Phone assembly shops bond frames with reactive hot melt glue. On a single-head machine the operator waits while glue is laid, and the machine waits while the frame is changed. They need a benchtop glue dispensing robot with two heads and two stations. Each side must run, heat and switch off without the other. Glue goes on all four outer edges of a frame in one clamping.

The machine takes the buyer's 30 ml aluminium barrels: body 25.4 mm, flange 32 mm, 100 mm from shoulder to flange top, with a Luer lock cone to ISO 80369-7. A gloved operator changes them hot. Either stop button must stop both sides. Guarding belongs to the buyer's cell, which is clean and indoors.

It is a middle-priced product, 200 a year. The maker machines and assembles bench robots in small batches. There is no money for tooling that its other robots can't share.

| Need | Target or limit |
|---|---|
| Frame | up to 140 × 70 mm |
| Depth of frame with its nest | up to 45 mm |
| Nozzle travel relative to the work, each station | 220 across, 270 front to back, 80 mm up |
| Load | 10 kg of work and nest at each station, 5 kg of added tooling at each head |
| Travel speed | 600 mm/s |
| Repeatability at the bead | ±0.05 mm |
| Glue temperature | 110 to 140 °C |
| Guarded outside of a head, glue at 140 °C | 75 °C at most |
| Sink of a head when the mains fail | 5 mm at most |
| Supply | 230 V, 1,200 W; air up to 6 bar |
| Space, hoses included | 1,100 wide, 700 deep, 900 mm high |
| Mass | 90 kg at most |

## Design

**What two sides and four edges ask for**

Each side needs three straight motions and some way to present four edges. The heaviest cases are a station with 10 kg on it starting and stopping at 600 mm/s, and a head with 5 kg of tooling being lifted. I plan ramps of 4 m/s², which reach full speed in 45 mm.

**One fixed bridge, two moving tables**

A bridge that travels over fixed work would tie both heads to one front-to-back position, so the sides couldn't run alone. It would also be heavy: about 26 kg with its heads, plus 10 kg of tooling, and 36 × 4 = 144 N. A loaded table is about 14.5 kg and needs 58 N. So the bridge stands still, both head carriages share its rails, and each station has its own table 370 mm from the other.

**Turning the frame, not the hot head**

Tilting a head would swing a barrel, a heater lead and an air hose round the work. Instead the frame stands upright on a 78 × 147 mm plate that turns about the front-to-back axis, and each edge comes up under a vertical nozzle. The tip reaches from 24 to 124 mm above that axis. The frame's edges lie at 35 and 70, its corners swing at 78 and the plate's at 82, so a raised nozzle clears them.

A 10:1 planetary gearbox turns the plate: 1.2 N·m × 10 × 0.9 = 10.8 N·m at rest, and about half at 360°/s. That holds 10 kg up to 55 mm off the axis while turning. With the load's centre some 65 mm ahead of the gearbox flange, its bearings carry 98 N × 0.065 m = 6.4 N·m, and it must be ordered for that.

Without a brake, work that isn't balanced about the axis could swing down and hit a hand once the drivers are off. So the motor has a 2 N·m power-off brake like the vertical ones, in a housing 155 mm long. It holds 2 × 10 = 20 N·m at the plate, more than the motor does. When it stops a turning plate it can load the gearbox with 2 × 10 / 0.9 = 22 N·m, and the gearbox must be ordered for that too.

**One belt drive for six slides**

A screw of 10 mm lead would need 3,600 rpm for 600 mm/s, where a stepper has little torque left. A 20-tooth pulley of 3 mm pitch moves 60 mm a turn, so 600 rpm is enough. All six slides use the same pulley, idler and 8 mm motor wall, with 15 mm belts in three lengths.

| Slide | Needed | At rest, rounded down to 5 N | At 600 mm/s, taking half the torque |
|---|---|---|---|
| Across (11 kg) | 44 N | 125 N | 62 N |
| Table (14.5 kg) | 58 N | 125 N | 62 N |
| Vertical (7 kg) | 69 N weight + 28 N | 195 N | 97 N |

The vertical motors are larger, at 1.9 N·m, and carry a 2 N·m brake: 2 / 0.00955 = 209 N against 69 N. Each lies behind the top of its slide housing, over the beam, and so adds nothing to the height.

Every saddle rides on four ball blocks on two 12 mm rails. A table load of 98 N about 125 mm ahead of the saddle's middle puts 98 / 4 + 98 × 125 / 59 / 2 = 128 N on a front block rated at 2.84 kN. Polyurethane buffers are to stop a runaway table: 2.6 J at 170 N/mm takes 5.5 of the 6 mm free, without the motor's push. Their stiffness must be measured before release.

**Heat in the barrel, not in the hand**

An aluminium core holds the barrel, two 100 W cartridges, a Pt100 and a thermal fuse. A jacket with a cup below it forms the shell, across an air gap of mostly 3 mm. The shell sits on two laminate rings, relieved so that they bear on it mainly with 2 mm lands. I estimate 0.5 W/K from core to shell and 0.8 W/K from shell to the room and the slide behind it. At 140 °C glue and 25 °C air the shell reaches 25 + 115 × 0.5 / 1.3 = 69 °C. A 6 mm laminate spacer separates the head from its slide.

**Clamping the barrel without loading the nozzle**

Air at 6 bar pushes the piston with 240 N, but a hand on the clamp screw can give 1,200 N. Sent through a 6 % cone, that force would jam the joint and strain the nozzle's thin socket wall. So the barrel's shoulder stands on the core's floor: 1,200 N / 276 mm² = 4.3 MPa. The nozzle is screwed up from below by hand until it seals on the cone. The yoke over the barrel is 14 mm thick. With its legs taken as hinged, its bar sees 1,200 × 75 / 4 / 150 mm³ = 150 MPa beside the tapped hole. Cold 6061-T6 yields at 240, but heat, the thread's notch and fatigue must still be worked out.

**Profile, plate and sheet for 200 machines**

Two hundred beams are only 146 m of profile a year, so castings would never repay their patterns. A welded frame would need milling after it had warped. Beam, columns, rail bases, saddles and fascia are 6063 extrusions. Their dies must serve the other bench robots too, which the maker has yet to confirm. Extrusion asks for constant sections, with screws in the ends and milling kept mainly to rail seats, joints and openings. Tables, stands and vertical plates are milled from 6061 plate. The boxes, lids, floor and rear panel are laser-cut sheet, folded where needed. Dowels locate the columns, beam, bases and heads, so a replaced unit returns to its place.

**Two controls in one frame**

Each side has its own power switch, 24 V supply, motion board, four drivers and a box outside the column for temperature and air. They share the mains inlet, the filter and one fan, and each stop button has a contact in the safety relay circuits of both sides. Either stop button vents both heads and sets all four brakes at once. The axes ramp down in 0.15 s, and the drivers lose power after 0.5 s.

Motors, drivers, rails, belts, chains, valves and controllers are bought. The looms and air hoses of the heads rise inside the columns, run through the beam and cross to the carriages in cable chains. From each carriage a lead and a hose arch freely to its head. The turning plates' looms come up through the base into chains beside the tables.

**Building and opening it**

The base frame comes first, then the table modules with their rotary fixtures. The beam is fitted out on the bench and closed between the columns. Vertical units with their heads follow, then the boxes, and the floor comes up from below with its electrics mounted. For service the rear panel comes off and the middle deck slides out to the rear, with the machine standing.

**Against the brief**

- Separate sides: to be tested. Each can be switched off alone. Fed from one side, the one fan would stop with it, so both motion boards feed it, through a diode each, and a side switched off stays dead.
- Either stop for both: to be tested.
- Four edges of a 140 × 70 frame in one clamping: to be tested with a nest. The nozzle reaches all four. A plain plate would have to be drilled for each nest, so this one has eight M4 threads and two 4 mm dowel holes.
- Barrels: the bores fit, 25.75 mm for the 25.4 body and 36 for the 32 flange; a hot change in gloves is to be tested.
- Depth: met, 53 mm from plate to nozzle against 45.
- Travel: met, 246 × 304 × 96 mm from home to the far buffer against 220 × 270 × 80.
- Load and speed: missed downward, where the vertical slide is held to 50 mm/s for the sink; the rest is to be tested. Half torque at 600 rpm is an assumption. The table has 4 N over for friction and the vertical slide nothing, so lifting 5 kg may need a gentler ramp near full speed. Two ramps of 4 m/s² already fill 90 of the 96 mm, so that takes a harder stop or a stronger motor.
- Repeatability: to be tested. An encoder count is 0.015 mm, but one arc minute of gearbox play is 0.02 mm at 70 mm radius, so the gearbox is a low-play one. Five would use up the whole ±0.05 mm, so its order needs a figure.
- Glue temperature: to be tested.
- Guarded surface: 69 °C estimated; to be tested.
- Sink: about 3 mm from rest, 2 mm in the brake's 20 ms (½ × 9.81 × 0.02²) and 1 mm while its 209 N stop the head; to be tested. A head already moving down at 600 mm/s would run 12 mm in those 20 ms alone, so the motion boards limit its speed downward to 50 mm/s (1 + 2 + 1.5 = 4.5 mm, to be tested with a brake ordered for 20 ms). That is far below the 600 mm/s asked for, and 80 mm down takes 1.6 s. The limit can go only if the buyer agrees that the 5 mm is for a head at rest.
- Supply: 400 W of heaters and 700 W of 24 V output draw 5.3 A with losses, and 5.3 × 230 = 1,219 W. Missed by 19 W at full load, until the heaters are capped at 90 %, say. Air at 6 bar: to be tested, since the glue joint is only finger-tight.
- Space: met in width and height, 972 of 1,100 and at most about 775 of 900 mm over the hoses. It is about 620 deep, which leaves 80 mm for the mains plug and air tubes at the rear; the plug must be chosen to fit.
- Mass: 75 to 80 kg estimated; to be weighed.
- Price: not costed.

These weak spots stay open:

- The core's crown, the air cap, the yoke and the nozzle stay hot and unguarded, so barrel changes need gloves. Each head must get a hot-surface sign; none is drawn.
- Every barrel change means taking the nozzle out and teaching the tip height again. A tip sensor, not in the model yet, would spare the teaching.
- With both carriages at their inner stops the vertical plates are 6 mm apart. One may run into its buffer at full speed, but not both at once. The right head's lead bows out about 79 mm to its left, so there it touches the left head; within the 220 mm asked for it stays clear. A 10 mm spacer must go under each inner buffer, which leaves 236 mm of travel.
- The motors' front bearings carry the belt pull, 150 N and at most 195 N at 18.6 mm from the flange, and must be ordered for it.

design.py (build123d, millimetres) builds the pieces and their assembly, and ends with product, the parts list, where each made piece names the folder of its shop programs. Its other words: bodies: what moves as one, the first standing still; joins: how the copies of a body hold; joints: a tree, each at 0 in the pose drawn; stops: copies that meet at the end of a range; couples: gears, screws, belts and cables; cables: drawn only; order: each copy with the way it comes from, and how far; show: about six seconds of the product at work; carries: the load of its use; yearly: how many are made in a year; spec: the ratings, loads, sizes and flows of such a product; drives: what moves each axis; tools: tool points with their payload. Part 1 of 6:

FILE: design.py
"""Dual-head, dual-station hot melt dispensing robot: two X-Z carriages on one bridge, two Y tables with rotary fixtures."""
import math
from collections import defaultdict
from contextlib import contextmanager

from build123d import *

# The machine's x is from its middle, y from the nose of the fascia, z from the bench.


def grid(firsts, seconds):
    return [(a, b) for a in firsts for b in seconds]


def both(*sizes):
    return [sign * size for size in sizes for sign in (-1, 1)]


# Screw holes, ISO 273 medium
CLEARANCE = {3: 3.4, 4: 4.5, 5: 5.5, 6: 6.6}
COUNTERBORE = {3: 6, 4: 7.5, 5: 9.5, 6: 11}
PITCH = {3: 0.5, 4: 0.7, 5: 0.8, 6: 1}
TAP_DEPTH = {3: 8, 4: 11, 5: 14, 6: 16}
SINK = {3: 3.5, 4: 4.5, 5: 6, 6: 7}
CONE = 2.24  # a countersunk head over its thread, ISO 10642
CLINCH_HOLE = {3: 4.2, 4: 7.1}  # self-clinching standoffs, and M3 nuts; a stud's hole is its thread's size
LEAD_IN, GROMMET_D, PRESS_FIT, SLIP_FIT = 0.5, 16, -0.03, 0.03  # the fits are those of a reamed hole on an m6 pin
DOWEL_D, DOWEL_IN, FRAME_DOWEL_D, FRAME_DOWEL_IN = 4, 5, 6, 10  # a dowel is pressed this far into one piece and slips as far into the other

# Base
BASE_W, BASE_FRONT, BASE_BACK = 730, 44, 598
FOOT_H, FLOOR_T, DECK_Z, DECK_T, DECK_PLAY = 20, 2, 127, 8, 0.2
FASCIA_GAP = 0.5  # in front of deck and station plates; the lengths of deck and side rails stray by 0.43 together
FLOOR_Z = FOOT_H + FLOOR_T
SIDE_T = 20
SIDE_X = (BASE_W - SIDE_T) / 2
SIDE_VOID = (12, 53, 88)  # width, from z, to z
T_SLOT = (6, 2, 11, 7)  # mouth, lip, chamber, depth
BAR_W, BAR_H, BAR_PORTS = 20, 28, both(7)
BAR_L = BASE_W - 2 * SIDE_T
DECK_BARS, FOOT_BARS = (90, 318, 505), (90, 505)  # the foot bars leave room for the power switches' wires, and for the Y motors to come down
DECK_BAR_Z, FOOT_BAR_Z = DECK_Z - DECK_T - BAR_H / 2, FLOOR_Z + BAR_H / 2
FEET = grid((-288, 20, 288), (60, FOOT_BARS[1]))
FLOOR_BAR_SCREWS_X = (-250, -20, 250)
STATION_X = 185
DECK_SCREWS_X, STATION_DOWEL_OFF, STATION_DOWEL_IN = both(STATION_X - 38, STATION_X + 38), 49, 7  # under the Y modules
DECK_SEAM_X, DECK_LAP, DECK_LOCKS_X = 131, (4, 0.5), both(100)  # the deck slides out to the rear under a rebate of each Y base, and lays the electrics open
FASCIA_SCREWS = grid(both(STATION_X - 35, STATION_X + 35), [53])
FLOOR_SCREWS_Y, LIP_SCREWS = (110, 240, 370, 490), grid((-150, 0, 150), [40.5])
REAR_T, REAR_SCREWS = 1.5, grid(both(SIDE_X), (36, 105))
FASCIA_T, FASCIA_CAP_T = 2, 4
SLOPE_Y, NOSE_TOP, NOSE_LOW, RECESS = 42, 88, 53, 20
SLOPE = math.degrees(math.atan2(DECK_Z - NOSE_TOP, SLOPE_Y))
FASCIA_L = BASE_W - 2 * FASCIA_CAP_T
FASCIA_PORTS = [(6, 59), (40, 119.5)]
SHELF_L, SHELF_T, SHELF_NOTCH = 16, 5, (28, 22)  # the ledge under the deck, notched for the side rails
BUTTONS_X, STOP_X, POWER_X, SOCKET_X = (164, 213, 318), 262, 297, 221
BUTTON_HOLE, STOP_HOLE, LOWER_ROW_Z = 19.25, 16.25, 37
DOG_BONE_D, DOG_BONE_IN = 5, 1.9  # corners of the rocker cut-outs, under the rim
ROCKER_CUT, SOCKET_CUT, SOCKET_SCREWS = (28.6, 22.3), (20, 11), both(12.5)  # DE-9 socket
DUCT_Y, DUCT_W = 564.5, 25  # cable windows of side rails, columns and boxes
DUCT_LOW, DUCT_TOP, DUCT_BOX, EDGE_STRIP_T = (55, 86), (486, 565), (455, 532), 1

# Electrics on the floor, with their terminals and screws under the deck, and on the rear panel
BOARD_AT, BOARD_SIZE, BOARD_T, BOARD_LIFT = (53, 411), (160, 100), 1.6, 8  # its length lies from front to back
BOARD_HOLES = grid(both(74), both(44))
BOARD_PLUGS = {"24 V": (-62, 30), "pendant": (48, -40), "fan": (-45, -40), **{f"driver {axis}": (-40 + 28 * k, 40) for k, axis in enumerate("XZYR")}, **{f"button {k + 1}": (-20 + 15 * k, -40) for k in range(3)},
               **{name: (70, 30 - 12 * k) for k, name in enumerate(("home Y", "home X", "home Z", "home R", "valve", "brake"))}}
DRIVERS_AT, DRIVER_SIZE, DRIVER_HOLES = grid([62], (122, 162, 202, 242)), (118, 34, 75), grid(both(55), [0])  # on edge
DRIVER_PLUG_Y, DRIVER_PLUG_H = 9, 72
SUPPLY_AT = (215, 425)
RELAY_AT, RELAY_SIZE = (55, 286), (45, 70, 38)
FILTER_AT, FILTER_SIZE = (-82, 572), (45, 60, 30)
STRIP_AT, STRIP_SIZE = (0, 533), (24, 70, 18)
EAR, EAR_T = 6, 3  # screw ears of relay, filter and terminal strip
EARTH_AT, PANEL_EARTH_AT, FASCIA_EARTH_AT = (45, 562), (-110, 95), (0, 53)
LUG_T, LUG_L, EARTH_WASHER_T = 0.8, 15, 0.5
INLET_AT, FAN_AT, VENT_SLOT = (-70, 85), (70, 85), (4, 44)
VENTS_X = both(*range(250, 321, 10))
FLOOR_VENTS = grid(both(*range(140, 201, 10)), [180])

# The drive set that all six slides share: x along the travel toward the motor, z up from the wall that carries it
WALL = 8
MOTOR_SIDE, MOTOR_PILOT, MOTOR_SHAFT, MOTOR_FLANGE = 56.4, 38.1, 8, 5  # NEMA 23
MOTOR_HOLES = grid(both(23.57), both(23.57))
MOTOR_L, BRAKE_MOTOR_L, GEARED_MOTOR_L, GEARBOX_L = 68, 120, 100, 53  # bodies of 56, 76 and 56, each with an encoder of 12; a brake adds 32 to the last two
MOTOR_SHAFT_L, MOTOR_FLATS = 25, (0, 90)  # the shaft reaches under nearly the whole belt, with a set screw on each flat
# A belt pulls with 150 N, 195 at most, 18.6 from the flange: under 95 MPa in the shaft, and 300 N on a front bearing 608 of 3.4 kN, which lasts 40,000 h at full speed.
MOTOR_SOCKET, MOTOR_SOCKET_AT, MOTOR_PLUG_L = (14, 7, 5), 56, 14  # the plug passes a column's duct
LOOM_SOCKET_D, LOOM_PLUG_H, LOOM_PLUG_REACH = 16, 18, 28  # M16 connectors, IEC 61076-2-106
PILOT_BORE = MOTOR_PILOT + 0.1
TEETH, TOOTH_PITCH, TOOTH_H, BELT_W, BELT_Z = 20, 3, 1.2, 15, 5.1  # HTD 3M
PITCH_R = TEETH * TOOTH_PITCH / (2 * math.pi)
LAND_R, BACK_R = PITCH_R - 0.38, PITCH_R + 0.85
WHEEL_D, WHEEL_Z, WHEEL_H, WHEEL_RIM = 23, 3.3, 18.6, 1.2
PULLEY_HUB_D, PULLEY_HUB_Z, PULLEY_SCREW_Z = 16, -4, 0
DRIVE_SINK = 2  # the heights of wheels, axle and belt count from the axle's seat, this far below the wall's face
AXLE_D, AXLE_FLANGE_D, AXLE_FLANGE_H, AXLE_STUD, AXLE_TOP = 4.98, 16, 2.8, 19, 24.4
# The axle's neck is an eccentric: turned by the flats on its stud it moves the idler 1.5 each way, and its nut locks it. A belt is set by its note to 75 N a run.
AXLE_HOLE, AXLE_NECK_D, AXLE_NECK_L, AXLE_THROW, AXLE_SEAT_D = 10, 9.85, 5, 1.5, 20
AXLE_FLATS, AXLE_FLATS_L, AXLE_WASHER_T = 4, 3.5, 1.6
CLIP_Z, CLIP_D, CLIP_GROOVE = 22.35, 4, 0.75  # DIN 6799
RAIL_GAUGE, RAIL_PITCH, RAIL_W, RAIL_H, BLOCK_H, BLOCK_L, BLOCK_W = 51, 25, 12, 8, 13, 34.7, 27  # miniature rail, size 12
BLOCK_HOLES = grid(both(7.5), both(10))
CHANNEL, PAD_EDGE, DATUM_H = 17, 40, 1.5  # the rails' seats are milled between these; the first rail lies against a shoulder, and the saddle lines up the second
SADDLE_L, SADDLE_T = 94, 6.5
BLOCKS = grid(both((SADDLE_L - BLOCK_L) / 2), both(RAIL_GAUGE / 2))
SADDLE_HOLES = [(x + a, y + b) for x, y in BLOCKS for a, b in BLOCK_HOLES]
# Two screws above the belt's edge draw a plate, which tips on the jaw's heel, onto the belt's back: 700 N press its teeth into grooves that are a little narrower than they are.
JAW_W = {"long": 24, "short": 36}  # an X jaw stays clear of pulley and idler while a buffer gives
JAW_T, JAW_H, JAW_SCREW_IN, JAW_HEEL_Z = 8, {"long": 22, "short": 20}, 3, 12
JAW_GROOVE_W, JAW_GROOVE_DEEP, JAW_GROOVE_R, BELT_SQUEEZE = 1.8, 1.5, 0.75, 0.1
CLAMP_W, CLAMP_H, CLAMP_T, CLAMP_TOP, CLAMP_SCREWS = 18, 20, 5, 14, grid(both(4.5), [10])  # heights from the belt's middle
JAW_FACE_Y, CLAMP_Y = LAND_R + BELT_SQUEEZE, BACK_R - BELT_SQUEEZE
JAW_HOLES = {kind: grid(both(width / 2 - JAW_SCREW_IN), [CLAMP_Y - 5]) for kind, width in JAW_W.items()}
CLAMP_WINDOW = (19, 22, 3.5, [(0, 9.5)])
# The buffers meet the saddles on the middle line. At 170 N/mm a loaded table at full speed, 2.6 J, stops in 5.5 with 940 N; 6 is free beyond each end.
BUFFER_D, BUFFER_L, BUFFER_STUD, NOTCH_W = 10, 16, 6, 18
STOP_W, X_STOP_L, X_STOP_H, X_STOP_SCREWS = 14, 16, 32, grid(both(4), [0])
Y_STOP_LEG, Y_STOP_T, Y_STOP_SCREWS = 25, 6, grid((11, 20), [0])
SENSOR_Y, SENSOR_AHEAD, SENSOR_HOLES, LEAD_Y, LEAD_HOLE = 28.5, 9, both(7.5), 29.3, 3
FLAG_T, FLAG_H, FLAG_L, FLAG_FOOT, FLAG_SCREW_Y, FLAG_SCREW_DOWN = 1, 10.5, 13, 12.5, 20.5, 3.25
FLAG_NECK, FLAG_NOTCH = 3.5, (5, 3)  # a notch through the bend, this far along foot and blade, lets the switch's fork pass while a buffer gives
X_POSE, Z_POSE, Y_POSE = 222, {-1: 507, 1: 519}, 423
AXES = {  # height of the rails' seat, rail's middle and length, shoulder's length, ends of the saddle's travel, its notches there, height of the buffers, motor, idler, belt jaw
    "X": dict(seat=12, middle=0, rail=716, datum=624, ends=(56, 306), notches=(15, 4), buffer=27.5, motor=336, idler=24, jaw="long"),
    "Y": dict(seat=5, middle=336, rail=412, datum=400, ends=(182, 490), notches=(16, 16), buffer=20, motor=564, idler=114, jaw="short"),
    "Z": dict(seat=12, middle=500, rail=204, datum=200, ends=(450, 550), notches=(0, 0), buffer=27.5, motor=636, idler=405, jaw="long"),
}

# Y modules, tables and rotary fixtures
MODULE_W, MODULE_H, MODULE_FRONT, MODULE_BACK, MODULE_END_T = 115, 28, 50, 594, 4
MODULE_FLOOR, MODULE_EDGE_H, COVER_T, BEAD_W, BEAD_Z = 2, 10, 2.5, 8, 18.5
MODULE_SCREWS, MODULE_DOWELS = grid((130, 340, 525), both(47)), grid(DECK_BARS[::2], both(STATION_DOWEL_OFF))  # the outer two bars take the dowels
MODULE_PORTS, COVER_PORTS, END_HOLES = grid(both(44), [5.5]), grid(both(53.5), [23]), grid(both(44), [13.5])
END_FEET, END_GAPS = (40, 48), (2, 1)  # an end plate stands on two feet, with a gap between them and one outside
CHEEK_IN, CHEEK_OUT, CHEEK_H = 59.5, 68, 16
TABLE_W, TABLE_L, TABLE_T = 185, 146, 8
TABLE_Z = DECK_Z + AXES["Y"]["seat"] + BLOCK_H + CHEEK_H
TABLE_SCREWS = grid(both((CHEEK_IN + CHEEK_OUT) / 2), both(35))
TABLE_DOWELS = grid(both((CHEEK_IN + CHEEK_OUT) / 2), [0])
TABLE_GRID = grid((-50, 0, 50), (-60, -35, 0, 35, 60))
FIXTURE_SCREWS, FIXTURE_DOWELS = grid(both(50), (-60, -35)), grid(both(25), [-40])
FIXTURE_W, FIXTURE_L, FIXTURE_T = 141, 50, 10
STAND_W, STAND_H, STAND_T, STAND_Y = 70, 120, 10, -71
STAND_SCREWS, STAND_DOWELS = both(8, 28), both(18)  # four M5 keep the heel down to 33 N m; load and brake give 23
ROTARY_H = 88  # the rotary axis over the fixture's base
GEARBOX_PILOT, GEARBOX_SHAFT, GEARBOX_SHAFT_L, KEY_W, KEY_TOP = 32, 14, 30, 5, 9  # DIN 6885 key
HOUSING_H, HOUSING_L, TUBE_WALL, LID_T = 99, 155, 2, 1.5
HOUSING_PORTS = grid(both(30), (-62, -37))
HOUSING_CABLE_AT, HOUSING_VENT_AT = 58, 25
HUB_D, HUB_L, HUB_FLANGE_D, HUB_FLANGE_T, HUB_GAP, HUB_SCREW_Z = 28, 17, 58, 6, 1, 8
SPIGOT_D, SPIGOT_H, HUB_FLAG_ANGLE, HUB_DOWEL = 22, 2, 45, [(-16, -16)]
PLATE_W, PLATE_H, PLATE_T, PLATE_R = 78, 147, 8, 4
PLATE_SCREWS = [(24, 0), (0, 24), (-24, 0), (0, -24)]
NEST_SCREWS, NEST_DOWELS = grid(both(25), both(35, 60)), grid([0], both(60))  # for the buyer's nest, clear of the hub

# Cable chains and their brackets
LINK, CHAIN_W, CHAIN_H, CHAIN_SIDE, CHAIN_BAR, CHAIN_SCREWS = 25, 30, 20, 3, 2, both(6)
CHAIN_R = LINK / 2 / math.sin(math.radians(22.5))
CHAIN_LOOP = 2 * CHAIN_R + CHAIN_H
Y_CHAIN_X, Y_CHAIN_LINKS, X_CHAIN_Y, X_CHAIN_LINKS = 313, (11, 7), 596, (6, 5)
X_CHAIN_START = 278
BRACKET_T, BRACKET_L, BRACKET_REACH, BRACKET_DROP, BRACKET_Y, BRACKET_SCREWS = 2, 90, 55, 10, -28, both(25)
BRACKET_CABLE_HOLES = grid(both(32), [21])
Y_CHAIN_START = Y_POSE + BRACKET_Y + (Y_CHAIN_LINKS[0] - Y_CHAIN_LINKS[1] + 0.5) * LINK
X_CHAIN_END = X_CHAIN_START - (X_CHAIN_LINKS[0] - X_CHAIN_LINKS[1] + 0.5) * LINK - X_POSE
DECK_CABLE_AT = (Y_CHAIN_X, 526)

# Bridge
COLUMN_T, COLUMN_FRONT, COLUMN_BACK, BRIDGE_TOP, COLUMN_CAP_T = 25, 475, 585, 570, 3
COLUMN_X = (BASE_W + COLUMN_T) / 2
COLUMN_VOIDS, COLUMN_VOID_W = [(485, 502), (524, 536), (550, 579)], 17
COLUMN_RIBS, COLUMN_FEET_Z, COLUMN_CAP_SCREWS = (517, 543), (37, 104), grid([0], (479, 582))
BEAM_Y, BEAM_Z, BEAM_LOW, BEAM_LIP = 508, 521, -43, 23
BEAM_HIGH, BEAM_BACK = BRIDGE_TOP - BEAM_Z, BEAM_Y - COLUMN_BACK
BEAM_ROOM, BEAM_SKIN, BEAM_PORTS = 31, 3, (-37, 40)
COLUMN_DOWELS, BEAM_DOWELS = list(zip(COLUMN_RIBS, (93, 48))), grid([BEAM_Y], [BEAM_Z + z for z in BEAM_PORTS])
FLAG_ROOM = (20, 6, 8, 479)  # length, width, depth and y of the pocket that an X flag runs into
BEAM_LEDGE = (26, 4)  # depth and thickness of the shelf that the X chains lie on
BEAM_SLOT = (334, 28, 22)  # middle, length and width of the cables' way into each X chain
FRONT_COVER, FRONT_COVER_SCREWS = (779, 78, 3), grid(both(384), both(22))
COVER_GROOVE, COVER_GROOVES = (0.8, 0.3), range(-10, 11, 5)  # five fine lines along the front cover
REAR_COVER_SCREWS_X = (-180, 0, 180)
WING_T, WING_OUT, WING_H = 8, 48, 31
WING_DOWELS = [(side * 25, side * (WING_OUT - WING_T / 2)) for side in (-1, 1)]

# Z units
Z_WALL_Y = BEAM_Y - AXES["X"]["seat"] - BLOCK_H - WING_H - WALL
Z_W, Z_SIDE_T, Z_SIDE_H, Z_LOW, Z_HIGH, Z_END_T, Z_END_H = 95, 4.5, 42, 387, 668, 10, 43.5
Z_MOUNT_Y, Z_END_SCREWS = both(37), grid(both(30), [-2])
Z_COVER_W, Z_COVER_SCREWS = 76, both(21)
NECK_IN, NECK_OUT, NECK_H, Z_CHEEK_OUT, Z_CHEEK_H = 39, 42.4, 18, 51, 28
HOOD_SIDE, HOOD_L, HOOD_PORTS = 80, 122, grid(both(20), both(36))
HOOD_CABLE_AT = 48  # from the hood's front
HANGER_W, HANGER_REACH, HANGER_LOW = 84, 35, -28
Z_PLATE_W, Z_PLATE_TOP, Z_PLATE_LOW, Z_PLATE_T, Z_PLATE_EDGE = 106, 57, -139, 8, 45.5
Z_ROWS, Z_SPARE_ROW, Z_SMALL_ROWS = (43, 0, -43), -86, both(23)
Z_OPEN_ROWS, Z_LOW_ROWS = (52.5, 31, 9.5, -12), (-107, -117, -127, -135.5)
Z_PLATE_DOWELS = grid([-33], both(Z_PLATE_EDGE))
TAB_SIZE, TAB_X, TAB_SCREWS, PLUG_AHEAD, PLUG_D = (24, 37, 3), -32, both(5), 27, 12
TAB_EARTH_AT = (7, -13.5)

# Heads: z from the nozzle's tip, the mount toward +y
HEAD_AHEAD, TIP_BELOW = 53, 159  # from the Z plate's face and the saddle's middle
NOZZLE_AF, NOZZLE_CONE, NOZZLE_HEX_TOP, NOZZLE_TOP, NOZZLE_THREAD, NOZZLE_TIP_D = 14, 9, 18, 31.5, 12, 2
ORIFICE, NOZZLE_WAY, NOZZLE_SHOULDER = 0.6, 2.5, 26.5
NOZZLE_TAKE_UP = 2  # free over the hexagon: the nozzle comes out for each change of barrel, and is screwed finger-tight onto the cone of the seated one
# Luer lock, ISO 80369-7: the barrel's 6 % cone seals in the nozzle's socket, whose boss stands inside the lock collar
LUER_D, LUER_TAPER, LUER_Z, LUER_DEPTH, LUER_BOSS_D = 4, 0.06, 26, 8, 6.6
LUER_COLLAR = (7, 10.5, 2.1)  # bore, outside, set back from the cone's tip; its thread is left plain
JACKET_D, JACKET_BORE, JACKET_SEAM, JACKET_GROOVE, JACKET_TOP = 62, 56, 61, 80, 128
CUP_FLOOR, CUP_BEVEL = 4, 6
JACKET_SLOT, LEAD_Z, LEAD_D = (30, 8, 71), 96, 8.5
CORE_D, CORE_LOW, CORE_NECK, CORE_COLLAR, CORE_COLLAR_Z = 50, 26, 18, 51, (32, 44)
# Two rings and the air between them pass 0.5 W/K from core to shell, which sheds 0.8: it stays near 65 C with glue at 130
RING_L, RING_LAND, RING_RELIEF, RING_PLAY = 12, 2, 1, 0.1
WAIST_D, WAIST_Z = 30, (90, 108)  # room for the leads
CROWN_D, CROWN_TOP, CROWN_BORE, CROWN_SLOT = 54, 136, 36, (26, 3.2, 131.5)
BARREL_D, BARREL_BORE, BARREL_Z, BARREL_PLAY = 25.4, 22.6, (35, 135), 0.35  # 30 ml barrel; a blade through the crown's slot lifts it by its flange
CORE_FLOOR = BARREL_Z[0]  # the barrel's shoulder stands on it, and passes the clamp screw's force into the core
CORE_RELIEF_D, CORE_RELIEF_Z = 14, CORE_FLOOR - 1  # the nozzle's thread ends below that seat
CORE_END = NOZZLE_HEX_TOP + NOZZLE_TAKE_UP  # inside the cup
PROBE_R, PROBE_Z, PROBE_SCREW_Z = 19, 30, 38
PROBES = [("Cartridge heater", 0, 6.5, 40), ("Cartridge heater", 180, 6.5, 40), ("Temperature sensor", 240, 6, 30), ("Thermal fuse", 300, 6, 30)]
CAP_D, CAP_SHOULDER, CAP_BOSS_D, CAP_TOP, CAP_SPIGOT_L, CAP_DIMPLE = 30, 158, 16, 168, 12, 1.5
CAP_GROOVE, CAP_WAY, PORT_Z, PORT_ANGLE, PORT_FACE = (19.3, 2.65, 127), 3, 146, 150, 14
PIVOT_Z = 116
PIVOT_D, PIVOT_L, PIVOT_THREAD_L, PIVOT_TIP_R = 6, 20, 7.2, 16.5  # ISO 2342
CORE_EARTH_Z, CORE_EARTH_R, CORE_EARTH_SEAT = 84, 23.2, 14
YOKE_W, YOKE_LEG, YOKE_BAR, YOKE_TOP, YOKE_EYE = 83, 8, 10, 191, 6
YOKE_T = 14  # for the 1.2 kN that a hand puts on the clamp screw
KNOB_D, KNOB_STUD = 24, 42
MOUNT_W, MOUNT_T, MOUNT_Z, MOUNT_SEAT_W, SPACER_T = 82, 8, (20, 122), 30, 6
MOUNT_SCREWS = grid(both(35.5), (26, 103))  # they come out past the jacket
BODY_SCREWS_Z, MOUNT_DOWELS = (PROBE_SCREW_Z, PIVOT_Z), grid([0], (55, 100))

# Heat and air boxes: x from the middle of the face, z from the middle of their height
BOX_W, BOX_H, BOX_FRONT, BOX_BACK, BOX_T, BOX_Z, BOX_LIP = 96, 262, 458, 600, 1.5, 438, 16
BOX_X = BASE_W / 2 + COLUMN_T + BOX_W / 2
BOX_SEAM = 0.5  # the seams keep a 1 mm wire out; the corners' reliefs are filled with sealant
COLUMN_EARTH_AT, COLUMN_EARTH_WINDOW = (COLUMN_RIBS[0], BOX_Z), (12, 28, 8)  # width, height and lift of the box's window round that lug
BOX_SCREWS, FACE_SCREWS_Z, FACE_SCREW_IN = grid(COLUMN_RIBS, both(105)), (-108, 0, 108), 10
CONTROLLER_Z, BOX_ROCKER_Z, GAUGE_Z, REGULATOR_Z = 88, 27, -35, -93
CONTROLLER_CUT, GAUGE_D, REGULATOR_D = 45, 40, 30  # IEC 61554 cut-out for a 48 x 48 instrument
BOX_STRIP_X, BOX_STRIP_SIZE = 32, (16, 52, 16)
VALVE_AT, RELAY_Z, AIR_IN_Z, AIR_IN_D, BOX_EARTH_Z = (0, -68), 62, -112, 12, 112
FACE_EARTH_Z, CLIP_POST_X, CLIP_POST_L, FEED_Z, HEAD_LEAD_Z = 54, -30, 30, 32, 54  # both mains cables are clipped beside their window

# Bought: temperature controller
TEMPERATURE_CONTROLLER_W = 48  # width of the front
TEMPERATURE_CONTROLLER_H = 48  # height of the front
TEMPERATURE_CONTROLLER_FRONT = 11  # how far the front stands over the panel
TEMPERATURE_CONTROLLER_BODY_W = 44.4  # width of the body
TEMPERATURE_CONTROLLER_BODY_H = 44.4  # height of the body
TEMPERATURE_CONTROLLER_DEPTH = 84  # body behind the panel's front, without the terminals
TEMPERATURE_CONTROLLER_ROWS = 6  # screw terminals in a column, of two
TEMPERATURE_CONTROLLER_PITCH = 6.2  # terminal to terminal
DISPLAY, DISPLAYS_Y, KEYPAD, KEYPAD_Y, FOIL_T = (40, 11), (13.5, 1), (40, 13), -13.5, 0.6  # actual and set value, and the foil that carries the keys
KEY_D, KEY_PITCH = 6, 9

# Bought: lit rocker switch
LIT_ROCKER_SWITCH_L = 31  # rim length, in front of the panel
LIT_ROCKER_SWITCH_W = 25  # rim width
LIT_ROCKER_SWITCH_RIM = 2.2  # rim thickness
LIT_ROCKER_SWITCH_CUT_L = 28.5  # cut-out length
LIT_ROCKER_SWITCH_CUT_W = 22  # cut-out width
LIT_ROCKER_SWITCH_PANEL_MIN = 0.8  # thinnest panel
LIT_ROCKER_SWITCH_PANEL_MAX = 3  # thickest panel
LIT_ROCKER_SWITCH_DEPTH = 17  # body depth behind the panel's front, without the tabs
LIT_ROCKER_SWITCH_TILT = 8  # tilt of the rocker to either side
LIT_ROCKER_SWITCH_TAB_W = 6.3  # width of the push-on tabs
LIT_ROCKER_SWITCH_TAB_L = 9  # length of the tabs
LIT_ROCKER_SWITCH_TABS = [[0, -5.5], [0, 5.5], [10, -5.5], [10, 5.5]]  # tabs' places, x and y
RECEPTACLE, CRIMP_AT = (4.5, 9, 21), 10  # a fully insulated push-on receptacle, and where its wire ends

# Bought: emergency stop
EMERGENCY_STOP_D = 16  # threaded body in the hole
EMERGENCY_STOP_COLLAR = 20  # collar diameter
EMERGENCY_STOP_COLLAR_H = 5  # collar height
EMERGENCY_STOP_HEAD = 30  # mushroom head diameter
EMERGENCY_STOP_HEAD_H = 14  # head height
EMERGENCY_STOP_RISE = 27  # head's top above the panel, without a key
EMERGENCY_STOP_TRAVEL = 4  # travel to the latch
EMERGENCY_STOP_KEY_D = 0  # lock barrel in the head, 0 for twist release
EMERGENCY_STOP_PANEL = 2  # panel thickness that it is drawn for
EMERGENCY_STOP_MAX_PANEL = 3.5  # thickest panel
EMERGENCY_STOP_NUT = 20  # fixing ring diameter
EMERGENCY_STOP_NUT_H = 4  # fixing ring height
EMERGENCY_STOP_DEEP = 28  # depth behind the panel's front, without solder tabs
EMERGENCY_STOP_BLOCK_W = 8.8  # width of one contact block
EMERGENCY_STOP_BLOCK_L = 17.8  # length of the contact blocks
EMERGENCY_STOP_BLOCKS = 2  # contact blocks side by side
EMERGENCY_STOP_SCREW = 0  # head of a terminal screw, turned from behind (0: solder tabs)
EMERGENCY_STOP_TERM_W = 2.8  # solder tab's width (0: screw terminals)
EMERGENCY_STOP_TERM_T = 0.5  # solder tab's thickness
EMERGENCY_STOP_TERM_L = 6  # solder tab's length

# Bought: panel push button
PANEL_PUSH_BUTTON_BARREL = 19  # barrel thread, major diameter
PANEL_PUSH_BUTTON_HEAD = 22  # head diameter
PANEL_PUSH_BUTTON_HEAD_H = 2  # head height
PANEL_PUSH_BUTTON_BUTTON = 14.5  # button diameter
PANEL_PUSH_BUTTON_RAISE = 0.3  # how far the button stands above the head
PANEL_PUSH_BUTTON_TRAVEL = 2.5  # button travel
PANEL_PUSH_BUTTON_THREAD_L = 16  # threaded length behind the panel's front
PANEL_PUSH_BUTTON_DEPTH = 30  # depth behind the panel's front, without the tabs
PANEL_PUSH_BUTTON_TABS = [[-4.75, 0], [0, 0], [4.75, 0]]  # tabs' places, x and y
PANEL_PUSH_BUTTON_TAB_L = 7  # tab length
PANEL_PUSH_BUTTON_NUT = 22  # nut across flats
PANEL_PUSH_BUTTON_PANEL = 2  # panel thickness for which the nut is drawn
PANEL_PUSH_BUTTON_RING = []  # diameter of the light ring, on lit sizes

# Bought: rubber foot
RUBBER_FOOT_D = 38  # diameter at the product
RUBBER_FOOT_D2 = 32  # diameter at the floor
RUBBER_FOOT_H = 20  # height
RUBBER_FOOT_HOLE = 6.4  # room for the stud
RUBBER_FOOT_SEAT = 6  # thickness of the tapped washer
RUBBER_FOOT_WASHER = 14.6  # washer's outside diameter

# Bought: power supply enclosed
POWER_SUPPLY_ENCLOSED_L = 215  # length
POWER_SUPPLY_ENCLOSED_W = 115  # width
POWER_SUPPLY_ENCLOSED_H = 30  # height
POWER_SUPPLY_ENCLOSED_HOLES = [[-75.0, -25.0], [-75.0, 25.0], [75.0, -25.0], [75.0, 25.0]]  # threaded holes in the base, x and y
POWER_SUPPLY_ENCLOSED_THREAD = 4  # their thread
POWER_SUPPLY_ENCLOSED_SCREW_IN = 4  # how deep a screw may enter the base
POWER_SUPPLY_ENCLOSED_ENDS = 9  # screw terminals
POWER_SUPPLY_ENCLOSED_PITCH = 9.5  # terminals, centre to centre
POWER_SUPPLY_ENCLOSED_STEP = 17  # length of the terminals' end
POWER_SUPPLY_ENCLOSED_VENTS = [14, 12]  # ventilation holes along and across
POWER_SUPPLY_ENCLOSED_VENT_X = 26.5  # middle of the ventilation holes
POWER_SUPPLY_ENCLOSED_FAN = [60]  # fan diameter; none if it cools by itself

# Bought: solid state relay
SOLID_STATE_RELAY_L = 60  # length
SOLID_STATE_RELAY_W = 45  # width
SOLID_STATE_RELAY_H = 23  # height
SOLID_STATE_RELAY_BASE = 3  # metal base's thickness
SOLID_STATE_RELAY_PITCH = 47.6  # between the two mounting holes
SOLID_STATE_RELAY_HOLE = 4.5  # mounting hole, and slot at the other end
SOLID_STATE_RELAY_TY = 12.7  # terminals, from the middle line
SOLID_STATE_RELAY_M1 = 4  # mains terminal screws, M
SOLID_STATE_RELAY_M2 = 3  # control terminal screws, M

# Bought: iec inlet
IEC_INLET_W = 31  # overall width
IEC_INLET_H = 36  # overall height
IEC_INLET_CORE = 31  # width of the flange without its screw lugs
IEC_INLET_T = 3  # flange thickness
IEC_INLET_CUT_W = 27.5  # cut-out width
IEC_INLET_CUT_H = 32  # cut-out height
IEC_INLET_CUT_R = 2  # largest corner radius of the cut-out
IEC_INLET_SCREWS = []  # screws from the middle, along x; none if it snaps in
IEC_INLET_SCREW = 3.4  # screw hole, countersunk for M3
IEC_INLET_CLIPS = [-1, 1]  # sides with a snap, -1 and 1; none if it is screwed
IEC_INLET_PANEL = 1.5  # panel thickness (snap-in: exact, screwed: the most)
IEC_INLET_INLET_Y = 5  # middle of the inlet above the middle of the cut-out
IEC_INLET_FUSE_Y = [-10.2]  # middle of the fuse drawer; none without a fuse
IEC_INLET_BEHIND = 24  # depth of the body behind the panel's outside
IEC_INLET_TAB = 6.3  # tab width, 0.8 thick
IEC_INLET_TAB_L = 8  # tab length

# Bought: fan
FAN_S = 60  # side of the square frame
FAN_T = 25  # depth of the frame
FAN_P = 50  # pitch of the four screw holes
FAN_HOLE = 4.3  # screw hole
FAN_FL = 4  # thickness of each of the two flanges
FAN_BORE = 57  # air duct's inner diameter
FAN_HUB = 31  # rotor hub's diameter
FAN_BLADES = 7  # blades
FAN_ARMS = 3  # struts that hold the motor
FAN_ARM = 3  # depth of the struts
FAN_WIRE = 1.2  # lead's outer diameter

# Bought: solenoid valve
SOLENOID_VALVE_D = 9.728  # that thread, major diameter
SOLENOID_VALVE_DE = 9.728  # thread of the exhausts, G1/8, major diameter
SOLENOID_VALVE_DEEP = 8  # thread depth
SOLENOID_VALVE_BODY = 44  # length of the metal body
SOLENOID_VALVE_TALL = 27  # the body, from port face to port face
SOLENOID_VALVE_W = 18  # thickness
SOLENOID_VALVE_OUTLETS = [0]  # outlet A along x
SOLENOID_VALVE_SUPPLY = -8.0  # supply P along x
SOLENOID_VALVE_EXHAUSTS = [8.0]  # exhaust R along x
SOLENOID_VALVE_PILOT = 12  # length of the pilot block by the coil
SOLENOID_VALVE_COVER = 5  # length of the block at the other end
SOLENOID_VALVE_COIL = 26  # coil, length and height
SOLENOID_VALVE_COILS = [1]  # coils: 1 at +x, -1 at -x
SOLENOID_VALVE_HOLE = 3.3  # mounting hole
SOLENOID_VALVE_HX = 17.5  # mounting holes, each side of the middle
SOLENOID_VALVE_HY = 9.0  # mounting holes, from the spool's axis towards the outlets; negative towards the supply

# Bought: push in elbow
PUSH_IN_ELBOW_TUBE = 4  # tube outside diameter
PUSH_IN_ELBOW_D = 5  # thread diameter, major
PUSH_IN_ELBOW_PITCH = 0.8  # thread pitch
PUSH_IN_ELBOW_LT = 4  # thread length
PUSH_IN_ELBOW_HEX = 8  # width across flats
PUSH_IN_ELBOW_HEX_H = 4  # height of the hexagon
PUSH_IN_ELBOW_BODY = 10.5  # body diameter
PUSH_IN_ELBOW_AXIS_H = 12.0  # height of the tube's axis over the seat
PUSH_IN_ELBOW_REACH = 18.5  # from the thread's axis to the collar's end
PUSH_IN_ELBOW_COLLAR = 2.2  # height of the release collar over the body
PUSH_IN_ELBOW_INSERT = 15  # depth that the tube goes in, from the collar's end
PUSH_IN_ELBOW_ORIFICE = 2.5  # narrowest bore

# Bought: push in fitting
PUSH_IN_FITTING_TUBE = 4  # tube outside diameter
PUSH_IN_FITTING_D = 9.73  # thread diameter, major
PUSH_IN_FITTING_PITCH = 0.907  # thread pitch
PUSH_IN_FITTING_LT = 6  # thread length
PUSH_IN_FITTING_HEX = 13  # width across flats
PUSH_IN_FITTING_HEX_H = 5  # height of the hexagon
PUSH_IN_FITTING_BODY = 9.8  # body diameter
PUSH_IN_FITTING_H = 14.5  # height of the body over the seat
PUSH_IN_FITTING_COLLAR = 2.2  # height of the release collar over the body
PUSH_IN_FITTING_INSERT = 15  # depth that the tube goes in, from the collar's top
PUSH_IN_FITTING_ORIFICE = 3.0  # narrowest bore

# Bought: p clip nylon
P_CLIP_NYLON_D = 6  # diameter of the cable or bundle that it holds
P_CLIP_NYLON_W = 10  # width of the band
P_CLIP_NYLON_T = 1.2  # thickness of the band
P_CLIP_NYLON_BEND = 1  # inner radius of the upper leg's bend
P_CLIP_NYLON_HOLE = 4.4  # screw hole
P_CLIP_NYLON_HX = 11.0  # from the cable's axis to the screw
P_CLIP_NYLON_END = 16.0  # from the cable's axis to the legs' end


# ---------------------------------------------------------------- features


def at(way, level, points):
    """Places on a face that looks along way and lies at level; points give the other two of x, y, z."""
    k = "XYZ".index(way[1])
    normal = [0, 0, 0]
    normal[k] = 1 if way[0] == "+" else -1
    return [Plane((*p[:k], level, *p[k:]), z_dir=normal).location for p in points]


def radial(angle, radius, z):
    """A place on a round face, looking outward."""
    return Rot(0, 0, angle) * Pos(radius, 0, z) * Rot(0, 90, 0)


def moved(points, x=0, y=0):
    return [(a + x, b + y) for a, b in points]


def swapped(points):
    return [(b, a) for a, b in points]


FEATURES = []  # the holes and windows cut so far: kind, place, size, depth


def drill(places, d, depth, kind="drill"):
    FEATURES.extend((kind, place, d, depth) for place in places)
    with Locations(*places):
        Cylinder(d / 2, depth, align=(Align.CENTER, Align.CENTER, Align.MAX), mode=Mode.SUBTRACT)


def tap(places, m, depth=None):
    drill(places, m, depth or TAP_DEPTH[m], "tap")


def lead_in(places, d, size=LEAD_IN):
    """A chamfer of 90 degrees on the mouth of a hole."""
    FEATURES.extend(("chamfer", place, d + 2 * size, size) for place in places)
    with Locations(*places):
        Cone(d / 2, d / 2 + size, size, align=(Align.CENTER, Align.CENTER, Align.MAX), mode=Mode.SUBTRACT)


def dowel_holes(places, d, depth):
    drill(places, d, depth, "ream")
    lead_in(places, d, 0.3)


def pin_holes(places, fit, d=DOWEL_D):
    """Blind holes for one half of a dowel."""
    dowel_holes(places, d + fit, (DOWEL_IN if d == DOWEL_D else FRAME_DOWEL_IN) + 0.5)


def pilot_bore(places, d, depth):
    """A through bore for a motor's pilot, which enters from the far side."""
    drill(places, d, depth, "bore")
    lead_in([place * Pos(0, 0, -depth) * Rot(180, 0, 0) for place in places], d)


def counterbore(places, m, through, sink=None):
    drill(places, CLEARANCE[m], through)
    drill(places, COUNTERBORE[m], sink or SINK[m], "counterbore")


def countersink(places, m, through):
    drill(places, CLEARANCE[m], through)
    lead_in(places, CLEARANCE[m], (CONE * m - CLEARANCE[m]) / 2)


def block(xs, ys, zs, mode=Mode.ADD):
    """A box between two values each of x, y and z."""
    with Locations((min(xs), min(ys), min(zs))):
        Box(abs(xs[1] - xs[0]), abs(ys[1] - ys[0]), abs(zs[1] - zs[0]), align=Align.MIN, mode=mode)


def rod(d, z0, z1, mode=Mode.ADD):
    with Locations((0, 0, (z0 + z1) / 2)):
        Cylinder(d / 2, abs(z1 - z0), mode=mode)


def rounded(width, height, radius, points=((0, 0),)):
    """Rectangles with round corners; slots, if the radius is half a side."""
    with BuildSketch(mode=Mode.PRIVATE) as sketch:
        with Locations(*points):
            if 2 * radius < min(width, height):
                RectangleRounded(width, height, radius)
            else:
                SlotOverall(max(width, height), min(width, height), rotation=90 * (height > width))
    return sketch.sketch


def window(plane, sketch, depth):
    FEATURES.append(("window", plane, sketch, depth))
    extrude(plane * sketch, depth, dir=-plane.z_dir, mode=Mode.SUBTRACT)


def outline(points, mirrored=False, voids=(), corners=(), radius=1):
    """A section from its corners, or from those of its right half; voids are (x0, x1, y0, y1), and the corners named are rounded."""
    if mirrored:
        points = points + [(-x, y) for x, y in reversed(points)]
        corners = [*corners, *((-x, y) for x, y in corners)]
    if sum(a[0] * b[1] - a[1] * b[0] for a, b in zip(points, points[1:] + points[:1])) < 0:
        points = points[::-1]
    with BuildSketch(mode=Mode.PRIVATE) as sketch:
        Polygon(*points, align=None)
        if corners:
            fillet([v for v in sketch.vertices() if any(math.dist((v.X, v.Y), c) < 0.01 for c in corners)], radius)
        for x0, x1, y0, y1 in voids:
            with Locations(((x0 + x1) / 2, (y0 + y1) / 2)):
                RectangleRounded(abs(x1 - x0), abs(y1 - y0), 2, mode=Mode.SUBTRACT)
    return sketch.sketch


def along_x(section, start, end):
    extrude(Plane.YZ.offset(start) * section, end - start, dir=(1, 0, 0))


def along_z(section, start, end, mode=Mode.ADD):
    extrude(Plane.XY.offset(start) * section, end - start, dir=(0, 0, 1), mode=mode)


def turned(profile):
    """A round body about z from (diameter, z) points."""
    revolve(Plane.XZ * outline([(d / 2, z) for d, z in profile]), Axis.Z)


def folded(line, thickness):
    """The section of a strip whose middle follows line, with an inside radius of one thickness."""
    with BuildSketch(mode=Mode.PRIVATE) as sketch:
        with BuildLine() as middle:
            FilletPolyline(*line, radius=1.5 * thickness)
        trace(middle.line, thickness)
    return sketch.sketch


def rail_holes(axis):
    count = (axis["rail"] - 10) // RAIL_PITCH + 1
    return [axis["middle"] + (k - (count - 1) / 2) * RAIL_PITCH for k in range(count)]


def buffer_place(axis, end):
    """The foot of the buffer at end 0 or 1 of a slide, with z toward the saddle."""
    out = 2 * end - 1
    return Pos(axis["ends"][end] + out * (SADDLE_L / 2 - axis["notches"][end] + BUFFER_L), 0, axis["buffer"]) * Rot(0, -90 * out, 0)


def sensor_x(axis):
    return axis["ends"][1] + SADDLE_L / 2 + SENSOR_AHEAD


def rail_seats(axis):
    """The first rail's shoulder, and the screw holes of both rails."""
    block([axis["middle"] + x for x in both(axis["datum"] / 2)], (-CHANNEL, (RAIL_W - RAIL_GAUGE) / 2), (axis["seat"], axis["seat"] + DATUM_H))
    tap(at("+Z", axis["seat"], grid(rail_holes(axis), both(RAIL_GAUGE / 2))), 3, min(7, axis["seat"]))


def switch_holes(axis, lead_depth, turn=Location()):
    """Holes for the home switch of one slide."""
    tap([turn * p for p in at("+Z", axis["seat"], [(sensor_x(axis), SENSOR_Y + y) for y in SENSOR_HOLES])], 3, min(7, axis["seat"]))
    drill([turn * p for p in at("+Z", axis["seat"], [(sensor_x(axis), LEAD_Y)])], LEAD_HOLE, lead_depth)


def axle_seat(places):
    drill(places, AXLE_HOLE, WALL)
    drill(places, AXLE_SEAT_D, DRIVE_SINK, "counterbore")


def drive_holes(axis, turn=Location()):
    """The motor's pilot and screws, and the idler's seat, in the wall of one slide."""
    pilot_bore([turn * p for p in at("+Z", axis["seat"], [(axis["motor"], 0)])], PILOT_BORE, axis["seat"] + WALL)
    tap([turn * p for p in at("-Z", -WALL, moved(MOTOR_HOLES, axis["motor"]))], 4, 10)
    axle_seat([turn * Pos(axis["idler"], -AXLE_THROW)])


# ---------------------------------------------------------------- base


def side_rail_section():
    half, (mouth, lip, chamber, deep), (void, z0, z1) = SIDE_T / 2, T_SLOT, SIDE_VOID
    return outline([(half, FLOOR_Z), (half, DECK_Z), (mouth / 2, DECK_Z), (mouth / 2, DECK_Z - lip), (chamber / 2, DECK_Z - lip), (chamber / 2, DECK_Z - deep)],
                   True, [(-void / 2, void / 2, z0, z1)], [(half, DECK_Z)])


DECK_BAR_SCREWS, FOOT_BAR_SCREWS = moved(grid(DECK_BARS, BAR_PORTS), 0, DECK_BAR_Z), moved(grid(FOOT_BARS, BAR_PORTS), 0, FOOT_BAR_Z)


def side_rail(side):
    """Along x from front to back; its outer face is at y = -side * SIDE_T / 2."""
    out, face = "-Y" if side > 0 else "+Y", -side * SIDE_T / 2
    with BuildPart() as rail:
        along_x(side_rail_section(), BASE_FRONT, BASE_BACK)
        counterbore(at(out, face, DECK_BAR_SCREWS + FOOT_BAR_SCREWS), 5, SIDE_T)
        tap(at(out, face, grid(COLUMN_RIBS, COLUMN_FEET_Z)), 6)
        pin_holes(at(out, face, COLUMN_DOWELS), PRESS_FIT, FRAME_DOWEL_D)
        tap(at("-Z", FLOOR_Z, grid(FLOOR_SCREWS_Y, [0])), 4)
        tap(at("+X", BASE_BACK, [(0, z) for x, z in REAR_SCREWS if x > 0]), 4)
        window(Plane.XZ.offset(-face), rounded(DUCT_W, DUCT_LOW[1] - DUCT_LOW[0], 6, [(DUCT_Y, sum(DUCT_LOW) / 2)]), side * SIDE_T)
    return rail.part


def make_side_rail_left():
    return side_rail(-1)


def make_side_rail_right():
    return side_rail(1)


def cross_bar(way, places, m):
    with BuildPart() as bar:
        Box(BAR_L, BAR_W, BAR_H)
        for end, x in (("-X", -BAR_L / 2), ("+X", BAR_L / 2)):
            tap(at(end, x, grid([0], BAR_PORTS)), 5)
        tap(at(way, BAR_H / 2 if way == "+Z" else -BAR_H / 2, grid(places, [0])), m)
        if way == "+Z":
            tap(at("-Z", -BAR_H / 2, [(0, 0)]), 4, 8)  # the frame's earth
            dowel_holes(at(way, BAR_H / 2, grid(both(STATION_X + STATION_DOWEL_OFF), [0])), FRAME_DOWEL_D + PRESS_FIT, STATION_DOWEL_IN + 0.5)
    return bar.part


def make_deck_bar():
    return cross_bar("+Z", DECK_SCREWS_X, 5)


def make_foot_bar():
    return cross_bar("-Z", FLOOR_BAR_SCREWS_X, 4)


def on_station(side, points):
    """Points of a Y module as the machine's x and y."""
    return [(side * STATION_X - across, along) for along, across in points]


def station_dowels(side):
    return grid([side * (STATION_X + STATION_DOWEL_OFF)], DECK_BARS[::2])


def y_stop_place(end):
    """The heel of a Y stop in its module, with x toward the saddle."""
    return Pos(buffer_place(AXES["Y"], end).position.X, 0) * Rot(0, 0, 180 * end) * Pos(-Y_STOP_T, 0)


Y_CHAIN_SCREWS = [(x + k, Y_CHAIN_START - LINK / 2) for x in both(Y_CHAIN_X) for k in CHAIN_SCREWS]

def station_plate(side):
    """Carries one Y module and its chain, flush with the deck; its top is z = 0."""
    y = AXES["Y"]
    own = lambda points: at("+Z", 0, [p for p in points if p[0] * side > 0])
    stops = [((y_stop_place(end) * Pos(*p)).position.X, 0) for end in (0, 1) for p in Y_STOP_SCREWS]
    with BuildPart() as plate:
        block((side * DECK_SEAM_X, side * (BAR_L / 2 - DECK_PLAY)), (BASE_FRONT + FASCIA_GAP, BASE_BACK - DECK_PLAY), (-DECK_T, 0))
        countersink(own(grid(DECK_SCREWS_X, DECK_BARS)), 5, DECK_T)
        countersink(own(FASCIA_SCREWS), 4, DECK_T)
        tap(own(on_station(side, MODULE_SCREWS + moved(MOTOR_HOLES, y["motor"]) + stops)), 4, DECK_T)
        tap(own(Y_CHAIN_SCREWS), 3, DECK_T)
        pilot_bore(own(on_station(side, [(y["motor"], 0)])), PILOT_BORE, DECK_T)
        axle_seat(own(on_station(side, [(y["idler"], -AXLE_THROW)])))
        drill(own(on_station(side, [(sensor_x(y), LEAD_Y)])), LEAD_HOLE, DECK_T)
        drill(own(on_sides(DECK_CABLE_AT, [(0, 0)])), GROMMET_D, DECK_T)
        dowel_holes(own(station_dowels(side)), FRAME_DOWEL_D + SLIP_FIT, DECK_T)
    return plate.part


def make_station_plate_left():
    return station_plate(-1)


def make_station_plate_right():
    return station_plate(1)


def make_deck():
    """Lies between the stations; its top is z = 0."""
    with BuildPart() as deck:
        block(both(DECK_SEAM_X - 2 * DECK_PLAY), (BASE_FRONT + FASCIA_GAP, BASE_BACK), (-DECK_T, 0))
        tap(at("+Y", BASE_BACK, grid(DECK_LOCKS_X, [-DECK_T / 2])), 3)
    return deck.part


FASCIA_FRONT = [(BASE_FRONT, DECK_Z), (SLOPE_Y, DECK_Z), (0, NOSE_TOP), (0, NOSE_LOW), (RECESS, NOSE_LOW), (RECESS, FOOT_H)]
SLOPE_FACE = Pos(0, SLOPE_Y / 2, (NOSE_TOP + DECK_Z) / 2) * Rot(SLOPE, 0, 0)
LOWER_FACE = Pos(0, RECESS, LOWER_ROW_Z) * Rot(90, 0, 0)


def fascia_section():
    t, under, boss, lip, shelf = FASCIA_T, DECK_Z - DECK_T, 8, 4, SHELF_T
    inner = lambda y: NOSE_TOP + y * math.tan(math.radians(SLOPE)) - t / math.cos(math.radians(SLOPE))
    inside = [(RECESS + t, FOOT_H), (RECESS + t, FLOOR_Z), (BASE_FRONT, FLOOR_Z), (BASE_FRONT, FLOOR_Z + lip), (BASE_FRONT - 7, FLOOR_Z + lip), (BASE_FRONT - 9, FLOOR_Z + t),
              (RECESS + t, FLOOR_Z + t), (RECESS + t, NOSE_LOW + t), (t + boss, NOSE_LOW + t), (t + boss, NOSE_LOW + t + boss), (t, NOSE_LOW + t + boss), (t, inner(t)),
              (BASE_FRONT - boss, inner(BASE_FRONT - boss)), (BASE_FRONT - boss, under - shelf), (BASE_FRONT + SHELF_L, under - shelf), (BASE_FRONT + SHELF_L, under), (BASE_FRONT, under)]
    return outline(FASCIA_FRONT + inside, corners=FASCIA_FRONT[1:4], radius=2)


def make_fascia():
    with BuildPart() as fascia:
        along_x(fascia_section(), -FASCIA_L / 2, FASCIA_L / 2)
        drill([SLOPE_FACE * Pos(x, 0) for x in both(*BUTTONS_X)], BUTTON_HOLE, FASCIA_T + 1)
        drill([SLOPE_FACE * Pos(x, 0) for x in both(STOP_X)], STOP_HOLE, FASCIA_T + 1)
        corners = grid(*(both(size / 2 - DOG_BONE_IN) for size in ROCKER_CUT))
        drill([LOWER_FACE * Pos(x + a, b) for x in both(POWER_X) for a, b in corners], DOG_BONE_D, FASCIA_T)
        window(Plane(LOWER_FACE), rounded(*ROCKER_CUT, 3, grid(both(POWER_X), [0])), FASCIA_T)
        window(Plane.XY.offset(DECK_Z - DECK_T), rounded(*SHELF_NOTCH, 3.5, grid(both(SIDE_X), [BASE_FRONT + SHELF_NOTCH[1] / 2])), SHELF_T)
        window(Plane(LOWER_FACE), rounded(*SOCKET_CUT, 3, grid(both(SOCKET_X), [0])), FASCIA_T)
        drill([LOWER_FACE * Pos(x + k, 0) for x in both(SOCKET_X) for k in SOCKET_SCREWS], 3.2, FASCIA_T)
        tap(at("+Z", DECK_Z - DECK_T, FASCIA_SCREWS + [FASCIA_EARTH_AT]), 4, SHELF_T)
        tap(at("-Z", FLOOR_Z, LIP_SCREWS), 3, 4)
        for end, x in (("-X", -FASCIA_L / 2), ("+X", FASCIA_L / 2)):
            tap(at(end, x, FASCIA_PORTS), 3)
    return fascia.part


def make_fascia_cap():
    with BuildPart() as cap:
        along_x(outline(FASCIA_FRONT + [(BASE_FRONT, FOOT_H)], corners=FASCIA_FRONT[1:4], radius=2), -FASCIA_CAP_T / 2, FASCIA_CAP_T / 2)
        drill(at("+X", FASCIA_CAP_T / 2, FASCIA_PORTS), CLEARANCE[3], FASCIA_CAP_T)
    return cap.part


def on_sides(spot, points):
    return [(x + a, spot[1] + b) for x in both(spot[0]) for a, b in points]


def ears(size):
    return grid([0], both(size[1] / 2 + EAR))


BOARD_POSTS = on_sides(BOARD_AT, swapped(BOARD_HOLES))
FLOOR_SCREWS = grid(both(SIDE_X), FLOOR_SCREWS_Y) + grid(FLOOR_BAR_SCREWS_X, FOOT_BARS)
SUPPLY_HOLES = grid(both(75), both(25))
FLOOR_UNITS = [*(("Stop relay", spot, RELAY_SIZE) for spot in on_sides(RELAY_AT, [(0, 0)])), ("Mains filter", FILTER_AT, FILTER_SIZE), ("Terminal strip", STRIP_AT, STRIP_SIZE)]
FLOOR_STUDS = [p for spot in DRIVERS_AT for p in on_sides(spot, DRIVER_HOLES)] + [p for _, spot, size in FLOOR_UNITS for p in moved(swapped(ears(size)), *spot)]


def make_floor():
    """Its top is z = 0."""
    with BuildPart() as floor:
        block(both(FASCIA_L / 2 - 0.5), (RECESS + FASCIA_T + 0.5, BASE_BACK - 0.5), (-FLOOR_T, 0))
        drill(at("+Z", 0, FLOOR_SCREWS + on_sides(SUPPLY_AT, SUPPLY_HOLES)), CLEARANCE[4], FLOOR_T)
        drill(at("+Z", 0, LIP_SCREWS), CLEARANCE[3], FLOOR_T)
        drill(at("+Z", 0, FEET), 6, FLOOR_T)
        drill(at("+Z", 0, BOARD_POSTS), CLINCH_HOLE[3], FLOOR_T)
        drill(at("+Z", 0, FLOOR_STUDS), 3, FLOOR_T)
        drill(at("+Z", 0, [EARTH_AT]), 4, FLOOR_T)
        window(Plane.XY, rounded(*VENT_SLOT, VENT_SLOT[0] / 2, FLOOR_VENTS), FLOOR_T)
    return floor.part


FAN_HOLES = grid(both(25), both(25))
DECK_LOCKS = grid(DECK_LOCKS_X, [DECK_Z - DECK_T / 2])


def make_rear_panel():
    """Its inner face is y = 0."""
    with BuildPart() as panel:
        block(both(BASE_W / 2), (0, REAR_T), (FOOT_H, DECK_Z))
        drill(at("-Y", 0, REAR_SCREWS + moved(FAN_HOLES, *FAN_AT)), CLEARANCE[4], REAR_T)
        drill(at("-Y", 0, DECK_LOCKS), CLEARANCE[3], REAR_T)
        drill(at("-Y", 0, [PANEL_EARTH_AT]), 4, REAR_T)
        window(Plane.XZ, rounded(IEC_INLET_CUT_W, IEC_INLET_CUT_H, 1, [INLET_AT]), REAR_T)
        window(Plane.XZ, rounded(*VENT_SLOT, VENT_SLOT[0] / 2, grid(VENTS_X, [FAN_AT[1]])), REAR_T)
        for x in both(3, 9, 15, 21):  # the fan's guard
            window(Plane.XZ, rounded(VENT_SLOT[0], 2 * math.sqrt(28**2 - x**2), VENT_SLOT[0] / 2, [(FAN_AT[0] + x, FAN_AT[1])]), REAR_T)
    return panel.part


# ---------------------------------------------------------------- pieces that the slides share


def belt_under(axis):
    """How far the belt's middle lies under the saddle."""
    return axis["seat"] + BLOCK_H + DRIVE_SINK - BELT_Z - BELT_W / 2


def jaw_grooves(width):
    return [(k + 0.5) * TOOTH_PITCH - width / 2 for k in range(width // TOOTH_PITCH)]


def belt_jaw(kind, shoulder, head=0):
    """Stands inside the belt, whose middle is z = 0. The saddle lies on its shoulder; a head rises through the saddle's window."""
    width, height, top = JAW_W[kind], JAW_H[kind], shoulder + head
    with BuildPart() as jaw:
        block(both(width / 2), (CLAMP_Y - JAW_T, CLAMP_Y), (top - height, top))
        block(both(width / 2), (JAW_FACE_Y, CLAMP_Y), (top - height, JAW_HEEL_Z), Mode.SUBTRACT)
        along_z(rounded(JAW_GROOVE_W, 2 * JAW_GROOVE_DEEP, JAW_GROOVE_R, grid(jaw_grooves(width), [JAW_FACE_Y])), top - height, BELT_W / 2 + 0.5, Mode.SUBTRACT)
        for side in (-1, 1) if head else ():
            block((side * CLAMP_W / 2, side * width / 2), (0, CLAMP_Y), (shoulder, top), Mode.SUBTRACT)
        tap(at("+Z", shoulder, JAW_HOLES[kind]), 3)
        tap(at("+Y", JAW_FACE_Y, CLAMP_SCREWS), 3, JAW_FACE_Y + JAW_T - CLAMP_Y)
    return jaw.part


def make_belt_jaw_long():
    return belt_jaw("long", belt_under(AXES["X"]))


def make_belt_jaw_short():
    return belt_jaw("short", belt_under(AXES["Y"]), SADDLE_T)


def make_belt_clamp():
    with BuildPart() as clamp:
        block(both(CLAMP_W / 2), (CLAMP_Y, CLAMP_Y + CLAMP_T), (CLAMP_TOP - CLAMP_H, CLAMP_TOP))
        drill(at("+Y", CLAMP_Y + CLAMP_T, CLAMP_SCREWS), CLEARANCE[3], CLAMP_T)
    return clamp.part


def axle_profile():
    d, groove_top, neck = AXLE_D, CLIP_Z + CLIP_GROOVE, AXLE_HOLE + 2 * AXLE_THROW + 0.5
    return [(0, -AXLE_STUD), (4.6, -AXLE_STUD), (6, 0.7 - AXLE_STUD), (6, -AXLE_NECK_L - 2), (4.6, -AXLE_NECK_L - 2), (4.6, -AXLE_NECK_L), (neck, -AXLE_NECK_L), (neck, 0), (AXLE_FLANGE_D, 0), (AXLE_FLANGE_D, AXLE_FLANGE_H),
            (d, AXLE_FLANGE_H), (d, CLIP_Z), (CLIP_D, CLIP_Z), (CLIP_D, groove_top), (d, groove_top), (d, AXLE_TOP - 0.4), (d - 0.8, AXLE_TOP), (0, AXLE_TOP)]


def make_idler_axle():
    with BuildPart() as axle:
        turned(axle_profile())
        with BuildSketch():
            with Locations((0, -AXLE_THROW)):
                Circle(AXLE_FLANGE_D)
                Circle(AXLE_NECK_D / 2, mode=Mode.SUBTRACT)
        extrude(amount=-AXLE_NECK_L, mode=Mode.SUBTRACT)
        for side in (-1, 1):
            block(both(AXLE_HOLE), (side * AXLE_FLATS / 2, side * AXLE_HOLE), (-AXLE_STUD, AXLE_FLATS_L - AXLE_STUD), Mode.SUBTRACT)
    return axle.part
